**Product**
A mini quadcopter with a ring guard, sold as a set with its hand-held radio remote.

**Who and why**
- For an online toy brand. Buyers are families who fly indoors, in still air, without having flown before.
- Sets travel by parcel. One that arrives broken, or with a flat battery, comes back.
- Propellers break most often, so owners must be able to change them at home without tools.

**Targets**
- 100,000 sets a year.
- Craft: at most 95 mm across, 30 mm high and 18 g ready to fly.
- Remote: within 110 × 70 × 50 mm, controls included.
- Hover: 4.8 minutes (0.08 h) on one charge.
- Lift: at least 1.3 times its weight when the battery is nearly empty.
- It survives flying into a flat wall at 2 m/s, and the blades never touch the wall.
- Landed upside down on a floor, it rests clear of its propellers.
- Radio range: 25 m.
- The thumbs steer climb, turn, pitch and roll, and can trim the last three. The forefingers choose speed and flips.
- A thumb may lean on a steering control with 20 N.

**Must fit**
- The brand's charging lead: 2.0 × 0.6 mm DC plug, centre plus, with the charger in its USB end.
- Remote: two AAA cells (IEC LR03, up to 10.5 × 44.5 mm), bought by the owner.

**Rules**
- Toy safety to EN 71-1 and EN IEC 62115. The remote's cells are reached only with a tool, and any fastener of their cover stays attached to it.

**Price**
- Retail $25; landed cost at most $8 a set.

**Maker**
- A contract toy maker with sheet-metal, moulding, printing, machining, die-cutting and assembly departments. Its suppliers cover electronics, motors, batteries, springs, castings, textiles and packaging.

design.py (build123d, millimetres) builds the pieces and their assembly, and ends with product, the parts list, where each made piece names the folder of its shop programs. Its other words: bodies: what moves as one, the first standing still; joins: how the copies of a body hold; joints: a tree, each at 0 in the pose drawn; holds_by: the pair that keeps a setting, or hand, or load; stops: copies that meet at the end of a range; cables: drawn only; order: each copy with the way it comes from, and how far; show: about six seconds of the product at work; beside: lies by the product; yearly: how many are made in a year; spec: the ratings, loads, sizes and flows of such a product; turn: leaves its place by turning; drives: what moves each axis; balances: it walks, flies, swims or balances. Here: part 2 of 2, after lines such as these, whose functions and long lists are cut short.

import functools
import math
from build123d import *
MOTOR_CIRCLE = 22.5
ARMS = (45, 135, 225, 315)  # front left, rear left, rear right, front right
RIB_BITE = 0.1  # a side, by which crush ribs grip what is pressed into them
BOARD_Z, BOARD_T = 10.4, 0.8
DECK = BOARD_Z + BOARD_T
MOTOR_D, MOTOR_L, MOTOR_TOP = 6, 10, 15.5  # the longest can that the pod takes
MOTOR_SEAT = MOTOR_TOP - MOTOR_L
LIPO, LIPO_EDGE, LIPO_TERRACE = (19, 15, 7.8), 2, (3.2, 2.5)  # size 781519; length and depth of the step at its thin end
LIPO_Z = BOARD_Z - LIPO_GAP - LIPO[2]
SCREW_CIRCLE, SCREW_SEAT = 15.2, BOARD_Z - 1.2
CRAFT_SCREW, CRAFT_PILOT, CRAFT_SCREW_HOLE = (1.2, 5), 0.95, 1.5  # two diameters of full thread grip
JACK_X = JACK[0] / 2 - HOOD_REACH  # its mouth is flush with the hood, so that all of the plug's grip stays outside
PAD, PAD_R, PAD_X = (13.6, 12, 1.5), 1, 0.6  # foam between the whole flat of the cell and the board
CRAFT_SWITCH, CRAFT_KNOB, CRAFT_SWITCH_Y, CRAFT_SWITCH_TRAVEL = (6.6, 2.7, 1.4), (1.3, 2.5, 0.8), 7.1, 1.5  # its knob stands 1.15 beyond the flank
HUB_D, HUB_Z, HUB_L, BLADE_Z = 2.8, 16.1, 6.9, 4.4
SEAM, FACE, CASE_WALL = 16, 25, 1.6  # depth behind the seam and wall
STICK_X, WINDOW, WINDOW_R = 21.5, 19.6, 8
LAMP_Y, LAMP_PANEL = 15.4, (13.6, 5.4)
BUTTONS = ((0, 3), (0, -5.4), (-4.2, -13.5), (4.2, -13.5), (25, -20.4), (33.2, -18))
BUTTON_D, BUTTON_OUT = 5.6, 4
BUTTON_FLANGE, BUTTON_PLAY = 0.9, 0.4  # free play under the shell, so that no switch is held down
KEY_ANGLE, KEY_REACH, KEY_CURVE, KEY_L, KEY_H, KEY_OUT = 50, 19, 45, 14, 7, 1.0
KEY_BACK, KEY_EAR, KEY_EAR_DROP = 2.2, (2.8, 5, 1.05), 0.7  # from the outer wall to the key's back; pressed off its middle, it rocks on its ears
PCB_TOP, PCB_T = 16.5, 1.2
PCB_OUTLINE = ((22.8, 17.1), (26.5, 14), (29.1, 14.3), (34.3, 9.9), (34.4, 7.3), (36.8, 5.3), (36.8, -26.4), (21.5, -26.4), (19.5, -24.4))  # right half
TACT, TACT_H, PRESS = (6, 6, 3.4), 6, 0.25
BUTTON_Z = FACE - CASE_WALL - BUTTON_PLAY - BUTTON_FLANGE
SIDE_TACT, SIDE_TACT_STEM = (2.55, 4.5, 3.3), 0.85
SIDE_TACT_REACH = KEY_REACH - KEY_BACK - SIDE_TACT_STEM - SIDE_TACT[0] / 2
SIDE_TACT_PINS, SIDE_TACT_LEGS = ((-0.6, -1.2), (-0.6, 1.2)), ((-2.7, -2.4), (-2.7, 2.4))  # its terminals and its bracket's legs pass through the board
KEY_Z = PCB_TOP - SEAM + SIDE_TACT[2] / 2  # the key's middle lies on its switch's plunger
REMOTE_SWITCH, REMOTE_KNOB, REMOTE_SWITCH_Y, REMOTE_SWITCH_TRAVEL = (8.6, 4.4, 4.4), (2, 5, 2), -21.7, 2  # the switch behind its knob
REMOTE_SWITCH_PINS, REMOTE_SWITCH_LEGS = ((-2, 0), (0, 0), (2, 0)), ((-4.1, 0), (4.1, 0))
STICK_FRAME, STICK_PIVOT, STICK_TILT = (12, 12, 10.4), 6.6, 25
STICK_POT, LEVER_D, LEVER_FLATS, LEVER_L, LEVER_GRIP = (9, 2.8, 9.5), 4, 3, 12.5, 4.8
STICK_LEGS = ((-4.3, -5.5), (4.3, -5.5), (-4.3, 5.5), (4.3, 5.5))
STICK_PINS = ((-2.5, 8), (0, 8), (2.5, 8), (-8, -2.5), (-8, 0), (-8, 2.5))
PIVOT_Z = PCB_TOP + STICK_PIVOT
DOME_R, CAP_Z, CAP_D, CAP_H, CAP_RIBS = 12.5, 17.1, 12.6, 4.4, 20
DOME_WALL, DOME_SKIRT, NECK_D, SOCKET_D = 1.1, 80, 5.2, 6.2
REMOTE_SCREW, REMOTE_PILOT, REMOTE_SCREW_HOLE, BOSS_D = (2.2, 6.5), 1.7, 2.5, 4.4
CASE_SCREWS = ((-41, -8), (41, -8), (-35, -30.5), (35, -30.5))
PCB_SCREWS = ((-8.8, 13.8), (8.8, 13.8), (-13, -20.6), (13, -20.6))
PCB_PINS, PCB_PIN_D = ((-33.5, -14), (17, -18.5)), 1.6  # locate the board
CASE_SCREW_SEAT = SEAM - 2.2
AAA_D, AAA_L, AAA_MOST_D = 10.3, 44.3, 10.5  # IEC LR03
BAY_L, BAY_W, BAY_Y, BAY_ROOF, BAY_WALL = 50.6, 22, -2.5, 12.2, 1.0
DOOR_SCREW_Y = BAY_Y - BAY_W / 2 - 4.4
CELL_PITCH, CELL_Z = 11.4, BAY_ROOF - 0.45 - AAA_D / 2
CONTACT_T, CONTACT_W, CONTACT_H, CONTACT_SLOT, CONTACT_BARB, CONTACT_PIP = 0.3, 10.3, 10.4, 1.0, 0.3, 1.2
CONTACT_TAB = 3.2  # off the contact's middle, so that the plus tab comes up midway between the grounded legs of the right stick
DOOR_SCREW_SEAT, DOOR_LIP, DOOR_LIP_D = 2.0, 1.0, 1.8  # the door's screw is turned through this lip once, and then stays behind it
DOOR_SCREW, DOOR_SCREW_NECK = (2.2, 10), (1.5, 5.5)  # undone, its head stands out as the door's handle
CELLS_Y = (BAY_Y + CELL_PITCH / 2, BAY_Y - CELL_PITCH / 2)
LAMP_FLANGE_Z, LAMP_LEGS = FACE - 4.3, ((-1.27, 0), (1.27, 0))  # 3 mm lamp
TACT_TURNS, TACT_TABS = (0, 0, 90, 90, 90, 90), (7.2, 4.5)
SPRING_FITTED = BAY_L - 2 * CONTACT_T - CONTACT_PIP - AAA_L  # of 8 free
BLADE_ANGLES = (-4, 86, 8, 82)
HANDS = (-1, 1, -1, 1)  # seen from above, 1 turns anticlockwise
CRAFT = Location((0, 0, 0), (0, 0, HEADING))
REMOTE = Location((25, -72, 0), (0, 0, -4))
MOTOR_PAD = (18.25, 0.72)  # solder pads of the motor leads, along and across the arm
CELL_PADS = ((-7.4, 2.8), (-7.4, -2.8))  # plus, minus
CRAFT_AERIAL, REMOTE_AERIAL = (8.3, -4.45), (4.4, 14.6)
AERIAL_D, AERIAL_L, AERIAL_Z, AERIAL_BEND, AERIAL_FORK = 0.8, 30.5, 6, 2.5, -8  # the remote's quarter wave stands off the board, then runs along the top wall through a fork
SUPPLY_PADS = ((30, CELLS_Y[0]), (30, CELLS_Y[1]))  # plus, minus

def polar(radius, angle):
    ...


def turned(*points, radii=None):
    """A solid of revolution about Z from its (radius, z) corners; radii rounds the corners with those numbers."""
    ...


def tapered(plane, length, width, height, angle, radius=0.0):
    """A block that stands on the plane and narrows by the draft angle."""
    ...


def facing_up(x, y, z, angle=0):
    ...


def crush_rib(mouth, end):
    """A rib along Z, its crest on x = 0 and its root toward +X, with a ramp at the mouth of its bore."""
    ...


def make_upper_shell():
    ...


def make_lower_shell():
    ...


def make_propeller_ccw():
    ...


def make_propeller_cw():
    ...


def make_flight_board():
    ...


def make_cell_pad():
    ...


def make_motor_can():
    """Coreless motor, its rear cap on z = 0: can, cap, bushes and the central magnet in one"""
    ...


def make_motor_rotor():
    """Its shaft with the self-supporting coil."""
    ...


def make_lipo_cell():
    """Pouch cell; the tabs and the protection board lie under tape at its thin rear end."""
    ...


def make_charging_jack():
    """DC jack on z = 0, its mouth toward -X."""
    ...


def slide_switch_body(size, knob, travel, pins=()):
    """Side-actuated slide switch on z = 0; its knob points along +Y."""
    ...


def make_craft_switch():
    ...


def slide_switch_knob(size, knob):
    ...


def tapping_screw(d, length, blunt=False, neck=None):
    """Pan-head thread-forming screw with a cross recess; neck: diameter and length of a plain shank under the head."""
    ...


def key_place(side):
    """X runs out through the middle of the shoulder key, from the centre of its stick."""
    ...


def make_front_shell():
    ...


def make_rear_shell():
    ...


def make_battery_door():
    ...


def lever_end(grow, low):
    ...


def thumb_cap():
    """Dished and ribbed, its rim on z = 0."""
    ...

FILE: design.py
@functools.cache
def make_stick_dome():
    """Dome, neck and thumb cap in one, about the stick's pivot; ribs in the socket grip the lever and its two flats."""
    inner, neck, tube, mouth = DOME_R - DOME_WALL, NECK_D / 2, SOCKET_D / 2, LEVER_L - LEVER_GRIP
    rim, shoulder = DOME_R * math.cos(math.radians(DOME_SKIRT)), polar(DOME_R, 66)
    with BuildPart() as socket:
        add(lever_end(0.08, mouth))
        with PolarLocations(LEVER_FLATS / 2 - RIB_BITE, 2), GridLocations(0, 1.6, 1, 2):
            add(crush_rib(mouth + 0.2, LEVER_L), mode=Mode.SUBTRACT)
        with PolarLocations(LEVER_D / 2 - RIB_BITE, 2, 90):
            add(crush_rib(mouth + 0.2, LEVER_L), mode=Mode.SUBTRACT)
        add(turned((0, mouth), (LEVER_D / 2 + 0.2, mouth), (1.3, mouth + 0.7), (1.3, LEVER_L), (1.2, CAP_Z + 2.2), (0, CAP_Z + 2.2)))
    with BuildPart() as dome:
        with BuildSketch(Plane.XZ):
            with BuildLine():
                RadiusArc(polar(DOME_R, 90 - DOME_SKIRT), shoulder, -DOME_R)
                Bezier(shoulder, (neck + 0.1, DOME_R), (neck, DOME_R + 1.7))
                under = (tube + 0.05, math.sqrt(inner**2 - (tube + 0.05) ** 2))
                Polyline((neck, DOME_R + 1.7), (neck, CAP_Z + 1), (0, CAP_Z + 1), (0, mouth), (tube, mouth), under)
                RadiusArc(under, (math.sqrt(inner**2 - rim**2), rim), inner)
                Line((math.sqrt(inner**2 - rim**2), rim), polar(DOME_R, 90 - DOME_SKIRT))
            make_face()
        revolve(axis=Axis.Z)
        with Locations((0, 0, CAP_Z)):
            add(thumb_cap())
        add(socket.part, mode=Mode.SUBTRACT)
    return dome.part


@functools.cache
def make_round_button():
    """Its recess lies on the switch's plunger."""
    r, high, recess = BUTTON_D / 2, FACE + BUTTON_OUT - BUTTON_Z, PCB_TOP + TACT_H - BUTTON_Z
    return turned((1.35, recess), (2.1, recess), (2.25, 0), (r + 0.9, 0), (r + 0.9, BUTTON_FLANGE), (r, BUTTON_FLANGE), (r - 0.07, high), (0, high), (0, high - 1.4), (1.25, high - 1.4), radii={6: 1.4})


def key_barrel(depth):
    """A solid whose face follows the case's outer wall at a shoulder key, so far in from it; the key's Z points outward."""
    with BuildPart() as barrel:
        with Locations((0, 0, -KEY_CURVE)):
            Cylinder(KEY_CURVE - depth, 50, rotation=(90, 0, 0))
    return barrel.part


@functools.cache
def make_shoulder_key():
    with BuildPart() as pads:  # one on each ear, where the wall lies further off
        with Locations((0, 1 - KEY_H / 2)), GridLocations(KEY_L + 1.8, 0, 2, 1):
            Box(1.2, 1, 10)
        add(key_barrel(KEY_BACK - 0.25), mode=Mode.INTERSECT)
    with BuildPart() as ears:
        with Locations((0, -KEY_EAR_DROP)), GridLocations(KEY_L + 0.6, 0, 2, 1):
            Box(*KEY_EAR[:2], 10)
        add(key_barrel(KEY_BACK), mode=Mode.INTERSECT)
        add(pads.part)
        add(key_barrel(KEY_BACK + KEY_EAR[2]), mode=Mode.SUBTRACT)
    with BuildPart() as key:
        add(tapered(facing_up(0, 0, -4), KEY_L + 0.1, KEY_H + 0.1, 6, 1, 0.9))
        add(key_barrel(-KEY_OUT), mode=Mode.INTERSECT)
        fillet(key.faces().sort_by(Axis.Z)[-1].edges(), 0.6)
        add(key_barrel(KEY_BACK), mode=Mode.SUBTRACT)
        for x in (-3.3, 3.3):  # the rib between the two pockets presses the switch
            add(tapered(facing_up(x, 0, -4), 5.1, KEY_H - 2.2, 4, 1, 0.4) & key_barrel(0.3), mode=Mode.SUBTRACT)
        add(ears.part)
    return key.part


def stick_spots(spots):
    return [(side * STICK_X + x, y) for side in (-1, 1) for x, y in spots]


@functools.cache
def make_remote_board():
    with BuildPart() as board:
        with BuildSketch() as outline:
            Polygon(*[(-x, y) for x, y in PCB_OUTLINE], *PCB_OUTLINE[::-1], align=None)
            fillet(outline.vertices(), 1)
            with Locations(*PCB_SCREWS):
                Circle(REMOTE_SCREW_HOLE / 2, mode=Mode.SUBTRACT)
            with Locations(*PCB_PINS):
                Circle(PCB_PIN_D / 2, mode=Mode.SUBTRACT)
            with Locations(*stick_spots(STICK_LEGS)):
                Circle(0.7, mode=Mode.SUBTRACT)
            with Locations(*stick_spots(STICK_PINS), *((x, LAMP_Y) for x, _ in LAMP_LEGS), *((x, REMOTE_SWITCH_Y) for x, _ in REMOTE_SWITCH_PINS + REMOTE_SWITCH_LEGS)):
                Circle(0.5, mode=Mode.SUBTRACT)
            with Locations(REMOTE_AERIAL, *(tuple((key_place(side) * Pos(SIDE_TACT_REACH + x, y)).position)[:2] for side in (-1, 1) for x, y in SIDE_TACT_PINS + SIDE_TACT_LEGS)):
                Circle(0.4, mode=Mode.SUBTRACT)
        extrude(amount=PCB_T)
    return board.part


@functools.cache
def make_stick_frame():
    """Stick module on z = 0: frame, two potentiometers and their legs; the square opening stops the lever."""
    tilt, above = math.radians(STICK_TILT), STICK_FRAME[2] - STICK_PIVOT
    opening = 2 * (above * math.tan(tilt) + LEVER_D / 2 / math.cos(tilt))
    standing = (Align.CENTER, Align.CENTER, Align.MIN)
    with BuildPart() as frame:
        Box(*STICK_FRAME, align=standing)
        with Locations((0, 0, 1.5)):
            Box(10.4, 10.4, STICK_FRAME[2] - 2, align=standing, mode=Mode.SUBTRACT)
            Box(opening, opening, 12, align=standing, mode=Mode.SUBTRACT)
        with Locations((0, 0, STICK_PIVOT)):
            Cylinder(1.04, STICK_FRAME[0], rotation=(0, 90, 0), mode=Mode.SUBTRACT)
        with PolarLocations(STICK_FRAME[0] / 2 + STICK_POT[1] / 2, 2, 90, 180):
            Box(STICK_POT[1], STICK_POT[0], STICK_POT[2], align=standing)
        with Locations(*STICK_LEGS, *STICK_PINS):
            Box(0.7, 0.4, PCB_T + 0.8, align=(Align.CENTER, Align.CENTER, Align.MAX))
    return frame.part


@functools.cache
def make_stick_yoke():
    with BuildPart() as yoke:
        Box(10.3, 6.4, 3)
        Cylinder(1, STICK_FRAME[0] - 0.2, rotation=(0, 90, 0))
        Box(7.4, LEVER_D + 0.1, 3, mode=Mode.SUBTRACT)
        Cylinder(0.79, 7, rotation=(90, 0, 0), mode=Mode.SUBTRACT)
    return yoke.part


@functools.cache
def make_stick_lever():
    with BuildPart() as lever:
        add(turned((0, -2.5), (LEVER_D / 2, -2.5), (LEVER_D / 2, LEVER_L - LEVER_GRIP - 0.5), (0, LEVER_L - LEVER_GRIP - 0.5)))
        add(lever_end(0, LEVER_L - LEVER_GRIP - 0.5))
        Cylinder(0.75, 6.3, rotation=(90, 0, 0))
    return lever.part


@functools.cache
def make_tact_body():
    with BuildPart() as body:
        Box(*TACT, align=(Align.CENTER, Align.CENTER, Align.MIN))
        with GridLocations(*TACT_TABS, 2, 2):
            Box(1.6, 0.7, 0.3, align=(Align.CENTER, Align.CENTER, Align.MIN))
        add(turned((0, 1.5 - PRESS), (2.3, 1.5 - PRESS), (2.3, 2.5), (1.8, 2.5), (1.8, TACT[2]), (0, TACT[2])), mode=Mode.SUBTRACT)
    return body.part


@functools.cache
def make_tact_plunger():
    return turned((0, 1.5), (2.25, 1.5), (2.25, 2.5), (1.75, 2.5), (1.75, TACT_H), (0, TACT_H))


@functools.cache
def make_side_tact_body():
    """Side-acting tactile switch on z = 0, pressed from +X; the cheeks of its steel bracket lead the push to two legs behind it."""
    front, (heel, cheek) = SIDE_TACT[0] / 2, SIDE_TACT_LEGS[1]
    with BuildPart() as body:
        Box(*SIDE_TACT, align=(Align.CENTER, Align.CENTER, Align.MIN))
        with BuildSketch(Plane.XZ.offset(-cheek), Plane.XZ.offset(cheek)):
            Polygon((heel - 0.4, 0), (front, 0), (front, SIDE_TACT[2]), (-front, SIDE_TACT[2]), (heel - 0.4, 0.6), align=None)
        extrude(amount=cheek - SIDE_TACT[1] / 2, both=True)
        with Locations(*SIDE_TACT_PINS, *SIDE_TACT_LEGS):
            Box(0.55, 0.3, PCB_T + 0.8, align=(Align.CENTER, Align.CENTER, Align.MAX))
        with Locations(Location((0, 0, SIDE_TACT[2] / 2), (0, 90, 0))):
            add(turned((0, -PRESS), (1.2, -PRESS), (1.2, 0.7), (0.85, 0.7), (0.85, 2), (0, 2)), mode=Mode.SUBTRACT)
    return body.part


@functools.cache
def make_side_tact_plunger():
    tip = SIDE_TACT[0] / 2 + SIDE_TACT_STEM
    return turned((0, 0), (1.15, 0), (1.15, 0.7), (0.8, 0.7), (0.8, tip), (0, tip))


@functools.cache
def make_lamp():
    with BuildPart() as lamp:
        add(turned((0, 0), (1.9, 0), (1.9, 1), (1.5, 1), (1.5, 5.2), (0, 5.2), radii={4: 1.4}))
        with Locations(*LAMP_LEGS):
            Box(0.5, 0.5, LAMP_FLANGE_Z - PCB_TOP + PCB_T + 0.8, align=(Align.CENTER, Align.CENTER, Align.MAX))
    return lamp.part


@functools.cache
def make_aaa_cell():
    r = AAA_D / 2
    return turned((0, 0), (r, 0), (r, AAA_L - 1.2), (1.85, AAA_L - 1.2), (1.85, AAA_L), (0, AAA_L), radii={1: 0.5, 2: 0.5})


def battery_contact(*poles):
    """Plated contact, its back on z = 0 and its Y toward the bay's roof: a pip for each plus pole, a conical spring for each minus pole."""
    roof = BAY_ROOF - CELL_Z
    spots = [(k - (len(poles) - 1) / 2) * CELL_PITCH for k in range(len(poles))]
    width = CONTACT_W if len(poles) == 1 else BAY_W - 0.2
    ends = [Vector((2.9 - 0.16 * k) * (-1) ** k, 0, CONTACT_T + 0.3 + (SPRING_FITTED - 0.2) * min(k, 7) / 7) for k in range(9)]
    with BuildPart() as coil:
        with BuildLine():
            for k, (a, b) in enumerate(zip(ends, ends[1:])):
                ThreePointArc(a, (a + b) / 2 + Vector(0, (b - a).length / 2 * (-1) ** k, 0), b)
        with BuildSketch(Plane(ends[0], z_dir=(0, 1, 0))):
            Circle(0.22)
        sweep()
        with Locations((2.9, 0, CONTACT_T)):
            Box(1, 1, 0.7, align=(Align.CENTER, Align.CENTER, Align.MIN))
    with BuildPart() as contact:
        with Locations((0, roof, 0)):
            Box(width, CONTACT_H, CONTACT_T, align=(Align.CENTER, Align.MAX, Align.MIN))
        if len(poles) == 1:
            with Locations((CONTACT_TAB, roof, 0)):
                Box(2, BAY_WALL + 1.2, CONTACT_T, align=(Align.CENTER, Align.MIN, Align.MIN))
        with GridLocations(width - CONTACT_T, 0, 2, 1):  # lugs that wedge it behind the guides
            Box(CONTACT_T, 4, CONTACT_SLOT + 0.08, align=(Align.CENTER, Align.CENTER, Align.MIN))
        with BuildSketch():  # a barb on each edge
            for side in (-1, 1):
                Polygon(*[(side * (width / 2 + out), roof - back) for out, back in ((-0.2, 0.3), (0, 0.3), (CONTACT_BARB, 2.2), (-0.2, 2.2))][::-side], align=None)
        extrude(amount=CONTACT_T)
        for x, pole in zip(spots, poles):
            with Locations((x, 0)):
                add(coil.part if pole == "-" else turned((0, CONTACT_T), (2.6, CONTACT_T), (1.8, CONTACT_T + CONTACT_PIP), (0, CONTACT_T + CONTACT_PIP)))
    return contact.part


def arm(k, along, across=0.0, z=0.0):
    return CRAFT * Rot(0, 0, ARMS[k]) * Pos(along, across, z)


def spot(place, *at):
    return [round(v, 3) for v in (place * Pos(*at)).position]


def way(place, *toward):
    return [round(v, 4) for v in (place * Pos(*toward)).position - place.position]


def rotor_place(k):
    return Location(arm(k, MOTOR_CIRCLE, 0, HUB_Z).position, (0, 0, BLADE_ANGLES[k]))


def stick(side, z):
    return REMOTE * Pos(side * STICK_X, 0, z)


def contact_place(end, y):
    return REMOTE * Location(Plane((end * BAY_L / 2, y, CELL_Z), x_dir=(0, -end, 0), z_dir=(-end, 0, 0)))


def cell_place(end, y):
    """The cell whose plus pole points to that end of the bay."""
    return REMOTE * Pos(end * (BAY_L / 2 - CONTACT_T - CONTACT_PIP - AAA_L), y, CELL_Z) * Rot(0, 90 * end, 0)


SIDES, ROTORS = (-1, 1), range(4)
FROM_BELOW = Rot(180, 0, 0)
OUTWARD = Location(Plane.YZ)
CRAFT_SWITCH_PLACE = CRAFT * Pos(0, CRAFT_SWITCH_Y, DECK)
REMOTE_SWITCH_PLACE = REMOTE * Pos(0, REMOTE_SWITCH_Y, PCB_TOP) * Rot(0, 0, 180)

if __name__ == "__main__":
    craft_screw, remote_screw = tapping_screw(*CRAFT_SCREW, blunt=True), tapping_screw(*REMOTE_SCREW)
    assembly = Compound(children=[
        CRAFT * make_upper_shell(),  # Upper shell-1
        CRAFT * make_lower_shell(),  # Lower shell-1
        CRAFT * Pos(0, 0, BOARD_Z) * make_flight_board(),  # Flight board-1
        *[arm(k, MOTOR_CIRCLE, 0, MOTOR_SEAT) * make_motor_can() for k in ROTORS],  # Motor can
        *[arm(k, MOTOR_CIRCLE, 0, MOTOR_SEAT) * make_motor_rotor() for k in ROTORS],  # Motor rotor
        *[rotor_place(k) * make_propeller_cw() for k in ROTORS if HANDS[k] < 0],  # Propeller CW
        *[rotor_place(k) * make_propeller_ccw() for k in ROTORS if HANDS[k] > 0],  # Propeller CCW
        CRAFT * Pos(0, 0, LIPO_Z) * make_lipo_cell(),  # Flight battery-1
        CRAFT * Pos(PAD_X, 0, LIPO_Z + LIPO[2]) * make_cell_pad(),  # Battery pad-1
        CRAFT * Pos(JACK_X, 0, DECK) * make_charging_jack(),  # Charging jack-1
        CRAFT_SWITCH_PLACE * make_craft_switch(),  # Craft switch-1
        CRAFT_SWITCH_PLACE * Pos(-CRAFT_SWITCH_TRAVEL / 2, 0) * slide_switch_knob(CRAFT_SWITCH, CRAFT_KNOB),  # Craft switch knob-1
        *[arm(k, SCREW_CIRCLE, 0, SCREW_SEAT) * FROM_BELOW * craft_screw for k in ROTORS],  # Craft screw
        REMOTE * make_front_shell(),  # Remote front shell-1
        REMOTE * make_rear_shell(),  # Remote rear shell-1
        REMOTE * make_battery_door(),  # Battery door-1
        REMOTE * Pos(0, 0, PCB_TOP - PCB_T) * make_remote_board(),  # Remote board-1
        stick(-1, PCB_TOP) * make_stick_frame(),  # Throttle frame-1
        stick(-1, PIVOT_Z) * make_stick_yoke(),  # Throttle yoke-1
        stick(-1, PIVOT_Z) * make_stick_lever(),  # Throttle lever-1
        stick(1, PCB_TOP) * make_stick_frame(),  # Stick frame-1
        stick(1, PIVOT_Z) * make_stick_yoke(),  # Stick yoke-1
        stick(1, PIVOT_Z) * make_stick_lever(),  # Stick lever-1
        *[stick(side, PIVOT_Z) * make_stick_dome() for side in SIDES],  # Stick dome
        *[REMOTE * Pos(x, y, BUTTON_Z) * make_round_button() for x, y in BUTTONS],  # Trim button
        *[REMOTE * Pos(x, y, PCB_TOP) * Rot(0, 0, turn) * make_tact_body() for (x, y), turn in zip(BUTTONS, TACT_TURNS)],  # Trim switch
        *[REMOTE * Pos(x, y, PCB_TOP) * make_tact_plunger() for x, y in BUTTONS],  # Trim switch plunger
        *[REMOTE * key_place(side) * Pos(KEY_REACH, 0, KEY_Z) * OUTWARD * make_shoulder_key() for side in SIDES],  # Shoulder key
        *[REMOTE * key_place(side) * Pos(SIDE_TACT_REACH, 0, PCB_TOP - SEAM) * make_side_tact_body() for side in SIDES],  # Shoulder switch
        *[REMOTE * key_place(side) * Pos(SIDE_TACT_REACH, 0, KEY_Z) * OUTWARD * make_side_tact_plunger() for side in SIDES],  # Shoulder switch plunger
        REMOTE_SWITCH_PLACE * slide_switch_body(REMOTE_SWITCH, REMOTE_KNOB, REMOTE_SWITCH_TRAVEL, REMOTE_SWITCH_PINS + REMOTE_SWITCH_LEGS),  # Remote switch-1
        REMOTE_SWITCH_PLACE * Pos(REMOTE_SWITCH_TRAVEL / 2, 0) * slide_switch_knob(REMOTE_SWITCH, REMOTE_KNOB),  # Remote switch knob-1
        REMOTE * Pos(0, LAMP_Y, LAMP_FLANGE_Z) * make_lamp(),  # Power lamp-1
        contact_place(1, CELLS_Y[0]) * battery_contact("+"),  # Plus contact-1
        contact_place(1, CELLS_Y[1]) * battery_contact("-"),  # Minus spring contact-1
        contact_place(-1, BAY_Y) * battery_contact("+", "-"),  # Bridge spring contact-1
        *[cell_place(end, y) * make_aaa_cell() for end, y in zip((1, -1), CELLS_Y)],  # AAA cell
        *[REMOTE * Pos(x, y, PCB_TOP - PCB_T) * FROM_BELOW * remote_screw for x, y in PCB_SCREWS],  # Remote screw
        *[REMOTE * Pos(x, y, CASE_SCREW_SEAT) * FROM_BELOW * remote_screw for x, y in CASE_SCREWS],  # Remote screw
        REMOTE * Pos(0, DOOR_SCREW_Y, DOOR_SCREW_SEAT) * FROM_BELOW * tapping_screw(*DOOR_SCREW, blunt=True, neck=DOOR_SCREW_NECK),  # Door screw-1
    ])


def copies(name, count, first=1):
    return [f"{name}-{k}" for k in range(first, first + count)]


def moulded(folder, material, finish):
    return {"folder": folder, "material": material, "finish": finish}


def bought(name, material, finish, grams, **more):
    return {"bought": name, "material": material, "finish": finish, "grams": grams, **more}


def cable(d, colour, place, *points):
    """A lead on the fixed body; each point is (x, y, z, direction) in that place."""
    return {"d": d, "finish": f"{colour} plastic", "through": [["frame", spot(place, x, y, z), way(place, *toward)] for x, y, z, toward in points]}


def motor_lead(k, side, colour):
    duct, floor = MOTOR_CIRCLE - MOTOR_D / 2 - 0.27, MOTOR_SEAT - 0.35
    return cable(0.4, colour, arm(k, 0), (MOTOR_CIRCLE - 0.6, side * 0.9, MOTOR_SEAT, (-1, 0, -1)), (MOTOR_CIRCLE - 2.3, side * 0.23, floor, (-1, 0, 0)), (duct, side * 0.23, floor + 1, UP),
                 (duct, side * 0.23, BOARD_Z - 1.6, UP), (MOTOR_PAD[0], side * MOTOR_PAD[1], BOARD_Z - 0.1, (-1, 0, 1)))


def cell_lead(x, y, colour):
    """Looped over the cell's thin end, so that it is soldered with the cell folded back."""
    side, low = math.copysign(1, y), LIPO_Z + LIPO[2] - LIPO_TERRACE[1]
    return cable(0.9, colour, CRAFT, (x - 1, side * 0.7, low, (0, side, 0.6)), (x - 1.3, side * 4, low + 0.8, (0, side, 0.2)), (x - 0.3, side * 6, low + 1.6, (1, 0, 0.5)),
                 (x + 0.4, side * 4.8, low + 2.7, (0, -side, 0.5)), (x, y, BOARD_Z - 0.1, (-0.2, -side, 0.6)))


def supply_lead(x, y, z, colour):
    """Looped in the right grip, so that it is soldered with the two shells side by side."""
    return cable(1.0, colour, REMOTE, (BAY_L / 2 - CONTACT_T / 2, y - CONTACT_TAB, BAY_ROOF + BAY_WALL + 0.8, (1, -0.5, 0)), (x - 1.5, y - 9.5, z + 1.5, (0, -1, -0.5)), (x - 1.8, -21.5, z, (0, -1, 0)), (x + 2, -25.3, z, (1, 0, 0)),
                 (x + 5.8, -21.5, z, (0, 1, 0)), (x + 4.8, y - 6, z + 2.5, (0, 1, 0.5)), (x, y, PCB_TOP - PCB_T - 0.2, (-1, 0.7, 0.3)))


def remote_aerial():
    """Stiff wire, bent in a jig and soldered through the board."""
    (x, y), foot = REMOTE_AERIAL, PCB_TOP - PCB_T
    run = AERIAL_L - (foot - AERIAL_Z - AERIAL_BEND) - math.pi / 2 * AERIAL_BEND
    return cable(AERIAL_D, "white", REMOTE, (x, y, foot, DOWN), (x, y, AERIAL_Z + AERIAL_BEND, DOWN), *((x - AERIAL_BEND - far, y, AERIAL_Z, (-1, 0, 0)) for far in (0, run)))


def thread_forming(name, size, pitch, grams, neck=0):
    d, length = size
    return bought(f"{name} {d} x {length}", "steel", "zinc steel", grams, threads=[{"male": True, "d": d, "pitch": -pitch, "from": [0, 0, -neck], "to": [0, 0, -length]}])


def pressed(name, place, toward, plunger, switch):
    """A push button on its tactile switch: its joint and its two stops."""
    joint = {"name": name, "type": "slide", "on": "frame", "moves": name, "at": spot(place, 0, 0, 0), "axis": way(place, *toward), "range": [0, PRESS], "holds_by": [plunger, switch]}
    return joint, [{"joint": name, "at": 0, "between": [plunger, switch]}, {"joint": name, "at": PRESS, "between": [plunger, switch]}]


UP, DOWN = (0, 0, 1), (0, 0, -1)
WHITE, GREEN, BLACK = "white plastic", "#62b82e plastic", "black plastic"
MOTOR = "coreless brushed DC motor 6 x 10 mm, 3.7 V, 0.5 A, 19000 rpm/V, 0.8 mm shaft"
STICK = "joystick module 12 mm, two 10k potentiometers, centring springs on both axes"
THROTTLE = "joystick module 12 mm, two 10k potentiometers, centring spring on one axis and friction on the other"
TACT_SWITCH, SIDE_SWITCH = "tactile switch 6 x 6 x 6, 1.6 N, 12 V 50 mA", "side-acting tactile switch 4.5 x 3.4 x 3.3, through-hole, with steel bracket, 1.6 N, 12 V 50 mA"
SMALL_SLIDE, LARGE_SLIDE = "slide switch MSK-12C02, 2.5 mm knob, 12 V 0.1 A", "slide switch SK-12D07, 5 mm knob, 30 V 0.3 A"
ROTOR_NAMES = ("front left rotor", "rear left rotor", "rear right rotor", "front right rotor")
PROPELLERS = ("Propeller CW-1", "Propeller CCW-1", "Propeller CW-2", "Propeller CCW-2")
STICK_AXES = (("throttle", "yaw"), ("pitch", "roll"))
MODULES = [[f"{unit} {part}-1" for part in ("frame", "yoke", "lever")] for unit in ("Throttle", "Stick")]
TRIMS = ("trim forward", "trim back", "trim turn left", "trim turn right", "trim left", "trim right")
KEYS = ("speed key", "flip key")
PUSHES = [
    *(pressed(name, REMOTE * Pos(x, y, FACE), DOWN, f"Trim switch plunger-{k}", f"Trim switch-{k}") for k, (name, (x, y)) in enumerate(zip(TRIMS, BUTTONS), 1)),
    *(pressed(name, REMOTE * key_place(side) * Pos(KEY_REACH, 0, KEY_Z), (-1, 0, 0), f"Shoulder switch plunger-{k}", f"Shoulder switch-{k}") for k, (name, side) in enumerate(zip(KEYS, SIDES), 1))]
ON_REMOTE_BOARD = ["Throttle frame-1", "Stick frame-1", *copies("Trim switch", 6), *copies("Shoulder switch", 2), "Remote switch-1", "Power lamp-1"]
CONTACTS = ["Plus contact-1", "Minus spring contact-1", "Bridge spring contact-1"]
MOTOR_KV, MOTOR_AMPS, MOTOR_IDLE_AMPS, MOTOR_PEAK = 19000, 0.5, 0.04, 0.0004  # rpm/V, lasting and idle current, N m
MOTOR_KT = 60 / (2 * math.pi * MOTOR_KV)
MOTOR_RATED, MOTOR_PEAK_AMPS = round(MOTOR_KT * (MOTOR_AMPS - MOTOR_IDLE_AMPS), 5), MOTOR_PEAK / MOTOR_KT + MOTOR_IDLE_AMPS
ROTOR_RPM = 47000  # with its propeller, on a full cell


def put(names, toward, travel):
    return {"put": names, "from": list(toward), "travel": travel}


def flight(turns, **sticks):
    return {**dict.fromkeys(ROTOR_NAMES, 360 * turns), **sticks}


product = {
    "name": "HC615 ring-guard mini quadcopter (toy drone) with remote control",
    "yearly": 100000,
    "pieces": {
        "Upper shell": moulded("upper_shell", "PP", WHITE),
        "Lower shell": moulded("lower_shell", "PP", WHITE),
        "Propeller CW": moulded("propeller_cw", "PA6", BLACK),
        "Propeller CCW": moulded("propeller_ccw", "PA6", BLACK),
        "Flight board": {"folder": "flight_board", "material": "FR4", "finish": "green"},
        "Battery pad": {"folder": "battery_pad", "material": "foam", "finish": "black foam"},
        "Motor can": bought(MOTOR, "steel", "nickel", 0.9),
        "Motor rotor": bought(MOTOR, "copper", "copper", 0.25),
        "Flight battery": bought("LiPo pouch cell 781519, 3.7 V 0.12 Ah, 25C lasting and 50C in bursts, with 6 A protection board", "aluminium", "aluminium", 3.48),
        "Charging jack": bought("DC jack socket 2.0 x 0.6 mm, through-hole, 12 V 1 A, 5000 matings", "PA6", BLACK, 0.17),
        "Craft switch": bought(SMALL_SLIDE, "steel", "nickel", 0.06),
        "Craft switch knob": bought(SMALL_SLIDE, "PA6", BLACK, 0.01),
        "Craft screw": thread_forming("pan head thread-forming screw for plastics, blunt end,", CRAFT_SCREW, 0.4, 0.06),
        "Remote front shell": moulded("remote_front_shell", "ABS", WHITE),
        "Remote rear shell": moulded("remote_rear_shell", "ABS", WHITE),
        "Battery door": moulded("battery_door", "ABS", WHITE),
        "Stick dome": moulded("stick_dome", "ABS", GREEN),
        "Trim button": moulded("trim_button", "ABS", GREEN),
        "Shoulder key": moulded("shoulder_key", "ABS", GREEN),
        "Remote board": {"folder": "remote_board", "material": "FR4", "finish": "green"},
        "Throttle frame": bought(THROTTLE, "steel", "zinc steel", 3.6),
        "Throttle yoke": bought(THROTTLE, "acetal (POM)", BLACK, 0.15),
        "Throttle lever": bought(THROTTLE, "zinc", "zinc", 1.1),
        "Stick frame": bought(STICK, "steel", "zinc steel", 3.6),
        "Stick yoke": bought(STICK, "acetal (POM)", BLACK, 0.15),
        "Stick lever": bought(STICK, "zinc", "zinc", 1.1),
        "Trim switch": bought(TACT_SWITCH, "PA6", BLACK, 0.2),
        "Trim switch plunger": bought(TACT_SWITCH, "PA6", BLACK, 0.06),
        "Shoulder switch": bought(SIDE_SWITCH, "PA6", BLACK, 0.15),
        "Shoulder switch plunger": bought(SIDE_SWITCH, "PA6", BLACK, 0.01),
        "Remote switch": bought(LARGE_SLIDE, "steel", "nickel", 0.45),
        "Remote switch knob": bought(LARGE_SLIDE, "PA6", BLACK, 0.05),
        "Power lamp": bought("red LED 3 mm, 2 V 20 mA, long legs", "acrylic", "#a01418 plastic", 0.1),
        "Plus contact": bought("AAA battery contact, plus, with offset solder tab", "spring steel", "nickel", 0.35, flexible=True),
        "Minus spring contact": bought("AAA battery contact, minus spring 8 mm free, with offset solder tab", "spring steel", "nickel", 0.35, flexible=True),
        "Bridge spring contact": bought("AAA battery contact, dual, plus and minus spring 8 mm free", "spring steel", "nickel", 0.7, flexible=True),
        "AAA cell": {"bought": "CELL AAA", "grams": 11.5},
        "Remote screw": {"bought": "TAPPING 2.2x6.5"},
        "Door screw": thread_forming("captive pan head thread-forming screw for plastics, waisted shank,", DOOR_SCREW, 0.8, 0.3, DOOR_SCREW_NECK[1]),
    },
    "bodies": {
        "frame": ["Upper shell-1", "Lower shell-1"],
        **{name: [f"Motor rotor-{k + 1}", PROPELLERS[k]] for k, name in enumerate(ROTOR_NAMES)},
        "craft switch knob": ["Craft switch knob-1"],
        **{f"{first} yoke": [yoke] for (first, _), (_, yoke, _) in zip(STICK_AXES, MODULES)},
        **{f"{first} stick": [lever, dome] for (first, _), (_, _, lever), dome in zip(STICK_AXES, MODULES, copies("Stick dome", 2))},
        **{name: [f"Trim button-{k}", f"Trim switch plunger-{k}"] for k, name in enumerate(TRIMS, 1)},
        **{name: [f"Shoulder key-{k}", f"Shoulder switch plunger-{k}"] for k, name in enumerate(KEYS, 1)},
        "remote switch knob": ["Remote switch knob-1"],
    },
    "joins": [
        *([f"Motor can-{k + 1}", "Upper shell-1", "press"] for k in ROTORS),
        *([PROPELLERS[k], f"Motor rotor-{k + 1}", "press"] for k in ROTORS),
        ["Upper shell-1", "Lower shell-1", "press"],  # the eight tenons under the spokes; the screws hold the body
        *([name, "Remote rear shell-1", "press"] for name in CONTACTS),  # their barbs bite into the sides of their slots
        *([name, "Battery door-1", "rests"] for name in copies("AAA cell", 2)),  # they lie in its cradles, but it is the contacts' springs that hold them
        *([f"Trim button-{k}", f"Trim switch plunger-{k}", "rests"] for k in range(1, 7)),
        *([name, "Flight board-1", "solder"] for name in ("Craft switch-1", "Charging jack-1")),
        ["Battery pad-1", "Flight battery-1", "glue"],  # self-adhesive
        *([name, "Remote board-1", "solder"] for name in ON_REMOTE_BOARD),
        *([dome, lever, "press"] for dome, (_, _, lever) in zip(copies("Stick dome", 2), MODULES)),
    ],

    # Each rotor is driven one way only, right-handed about its axis.
    "joints": [
        *({"name": name, "type": "hinge", "on": "frame", "moves": name, "at": spot(arm(k, MOTOR_CIRCLE), 0, 0, MOTOR_TOP), "axis": [0, 0, HANDS[k]]} for k, name in enumerate(ROTOR_NAMES)),
        {"name": "craft power", "type": "slide", "on": "frame", "moves": "craft switch knob", "at": spot(CRAFT_SWITCH_PLACE, 0, 0, CRAFT_SWITCH[2] / 2), "axis": way(CRAFT_SWITCH_PLACE, 1, 0, 0),
         "range": [0, CRAFT_SWITCH_TRAVEL], "holds_by": ["Craft switch knob-1", "Craft switch-1"]},
        *({"name": first, "type": "hinge", "on": "frame", "moves": f"{first} yoke", "at": spot(stick(side, PIVOT_Z), 0, 0, 0), "axis": way(REMOTE, -1, 0, 0), "range": [-STICK_TILT, STICK_TILT],
           "holds_by": [yoke, frame]} for side, (first, _), (frame, yoke, _) in zip(SIDES, STICK_AXES, MODULES)),
        *({"name": second, "type": "hinge", "on": f"{first} yoke", "moves": f"{first} stick", "at": spot(stick(side, PIVOT_Z), 0, 0, 0), "axis": way(REMOTE, 0, 1, 0), "range": [-STICK_TILT, STICK_TILT],
           "holds_by": [lever, yoke]} for side, (first, second), (_, yoke, lever) in zip(SIDES, STICK_AXES, MODULES)),
        *(joint for joint, _ in PUSHES),
        {"name": "remote power", "type": "slide", "on": "frame", "moves": "remote switch knob", "at": spot(REMOTE_SWITCH_PLACE, 0, 0, REMOTE_SWITCH[2] / 2), "axis": way(REMOTE_SWITCH_PLACE, -1, 0, 0),
         "range": [0, REMOTE_SWITCH_TRAVEL], "holds_by": ["Remote switch knob-1", "Remote switch-1"]},
    ],
    "stops": [
        *({"joint": "craft power", "at": end, "between": ["Craft switch knob-1", "Craft switch-1"]} for end in (0, CRAFT_SWITCH_TRAVEL)),
        *({"joint": "remote power", "at": end, "between": ["Remote switch knob-1", "Remote switch-1"]} for end in (0, REMOTE_SWITCH_TRAVEL)),
        *({"joint": name, "at": side * STICK_TILT, "between": [lever, frame]} for names, (frame, _, lever) in zip(STICK_AXES, MODULES) for name in names for side in SIDES),
        *(stop for _, stops in PUSHES for stop in stops),
    ],
    # A rotor lifts 8 g at 47,000 rpm for 0.27 mN m and 0.58 A; the craft hovers at 35,600 rpm, 0.15 mN m and 0.35 A a motor.
    # With 0.25 ohm in cell and leads, and 8% lost on the arms, full throttle lifts 1.7 times its weight on a full cell and 1.5 times at 3.7 V.
    "drives": [{"joint": name, "by": [f"Motor can-{k}", f"Motor rotor-{k}"], "rated": MOTOR_RATED, "peak": MOTOR_PEAK, "speed": ROTOR_RPM * 6} for k, name in enumerate(ROTOR_NAMES, 1)],
    "balances": True,
    "beside": [
        "Remote front shell-1", "Remote rear shell-1", "Battery door-1", "Remote board-1", "Remote switch knob-1", *ON_REMOTE_BOARD, *CONTACTS, *copies("Remote screw", 8), "Door screw-1",
        *(name for module in MODULES for name in module[1:]), *(name for piece in ("Stick dome", "Shoulder key", "AAA cell") for name in copies(piece, 2)),
        *copies("Trim button", 6), *copies("Trim switch plunger", 6)],
    # Craft, VBAT: the LiPo cell, 3.7 V, 3 A lasting and 6 A in bursts, through its protection board and two 0.9 leads to J1; the charging jack J2 lies across J1.
    #   It gives 1.1 to 1.5 A in hover, 2.4 A at full throttle and 3.4 A with all four motors at their peak; the board is laid out for that.
    #   Motors M1 to M4, 0.5 A lasting and 0.84 A peak: 5.7 A low-side MOSFETs Q1 to Q4 with 1 A flyback diodes, each on two 0.4 leads up the duct of its cup, red or white on plus, with 10 nF across it and a 20 milliohm shunt under its MOSFET, read by U1.
    #   The controller ramps the duty to keep a motor under its peak, and cuts all four at a knock, or when a shunt shows more than the duty explains (a touched blade, or a blocked rotor at 1.7 A).
    # Craft, VSW: VBAT through the slide switch, 60 mA: the regulator and the divider that watches the cell. Switched off, pull-downs hold all four MOSFETs open.
    # Craft, +3V0: regulator U4, 3.0 V, 55 mA: controller U1, gyro and accelerometer U2 (I2C), radio U3 (SPI) with its wire aerial, two blue and two red lamps.
    # Remote, +3V0: two AAA cells through a 200 mA resettable fuse and the slide switch, with a diode against reversed cells, 3 V, 80 mA: controller, radio with its matching and wire aerial, four potentiometers, eight keys, lamp, buzzer.
    "cables": [
        *(motor_lead(k, side, colour) for k in ROTORS for side, colour in zip((1, -1), ("red", "blue") if HANDS[k] < 0 else ("white", "black"))),
        *(cell_lead(*pad, colour) for pad, colour in zip(CELL_PADS, ("red", "black"))),
        *(supply_lead(*pad, depth, colour) for pad, depth, colour in zip(SUPPLY_PADS, (7, 10), ("red", "black"))),
        cable(0.5, "white", CRAFT, (*CRAFT_AERIAL, DECK + 0.2, (-0.3, 0, 1)), (5.6, 0, DECK + 3, (0, 1, 0)), (0, 4.4, DECK + 3.5, (-1, 0, 0)), (-4.6, 0, DECK + 3.8, (0, -1, 0)), (0, -6.2, DECK + 0.3, (1, -0.5, -0.6))),
        remote_aerial(),
    ],
    # Craft and remote are each built upside down in a fixture. Each lead is soldered by hand before the step that covers its pad.
    "order": [
        {"put": ["Upper shell-1"]},
        {"group": "flight electronics", "steps": [{"put": ["Flight board-1"]}, put(["Craft switch-1", "Craft switch knob-1"], UP, 10), put(["Charging jack-1"], UP, 10)]},
        put(["@flight electronics"], DOWN, 15),
        *(put([f"Motor can-{k + 1}", f"Motor rotor-{k + 1}"], DOWN, 20) for k in ROTORS),
        {"group": "padded battery", "steps": [{"put": ["Flight battery-1"]}, put(["Battery pad-1"], UP, 10)]},
        put(["@padded battery"], DOWN, 15),
        put(["Lower shell-1"], DOWN, 20),
        put(copies("Craft screw", 4), DOWN, 15),
        put(list(PROPELLERS), UP, 15),
        {"group": "remote electronics", "steps": [
            {"put": ["Remote board-1"]},
            *(put([f"Trim switch-{k}", f"Trim switch plunger-{k}"], UP, 10) for k in range(1, 7)),
            *(put([f"Shoulder switch-{k}", f"Shoulder switch plunger-{k}"], UP, 10) for k in (1, 2)),
            put(["Remote switch-1", "Remote switch knob-1"], UP, 10),
            put(["Power lamp-1"], UP, 15),
            *(put(module, UP, 15) for module in MODULES),
            put(copies("Stick dome", 2), UP, 20)]},
        {"group": "remote back", "steps": [{"put": ["Remote rear shell-1"]}, put(CONTACTS, DOWN, 20)]},
        {"group": "remote", "steps": [
            {"put": ["Remote front shell-1"]},
            put(copies("Trim button", 6), DOWN, 20),
            put(["@remote electronics"], DOWN, 35),
            put(copies("Remote screw", 4), DOWN, 15),
            put(copies("Shoulder key", 2), DOWN, 15),
            put(["@remote back"], DOWN, 20),
            put(copies("Remote screw", 4, 5), DOWN, 25),
            put(copies("AAA cell", 2), DOWN, 20),
            {**put(["Battery door-1"], DOWN, 15), "turn": {"at": spot(REMOTE, 0, BAY_Y + BAY_W / 2 + 0.2, 0), "axis": way(REMOTE, 1, 0, 0), "angle": 42}},
            put(["Door screw-1"], DOWN, 15)]},
        put(["@remote"], UP, 40),
    ],
    "show": [
        {"light": True, "move": {"throttle": -STICK_TILT}, "seconds": 0.6},
        {"move": flight(3, throttle=STICK_TILT), "seconds": 1.4},
        {"move": flight(7, throttle=5, pitch=STICK_TILT, yaw=-STICK_TILT), "seconds": 1.1, "steady": True},
        {"move": flight(11, pitch=0, roll=STICK_TILT, yaw=STICK_TILT, **{"flip key": PRESS}), "seconds": 1.1, "steady": True},
        {"move": flight(15, roll=-STICK_TILT, yaw=0, **{"flip key": 0, "trim right": PRESS}), "seconds": 1.1, "steady": True},
        {"move": flight(17, throttle=-STICK_TILT, roll=0, **{"trim right": 0}), "seconds": 0.9},
    ],
    "spec": {"grams": 15.9, "volts": 3.7, "watts": 5.4, "run_hours": 0.08, "rpm": ROTOR_RPM},
}
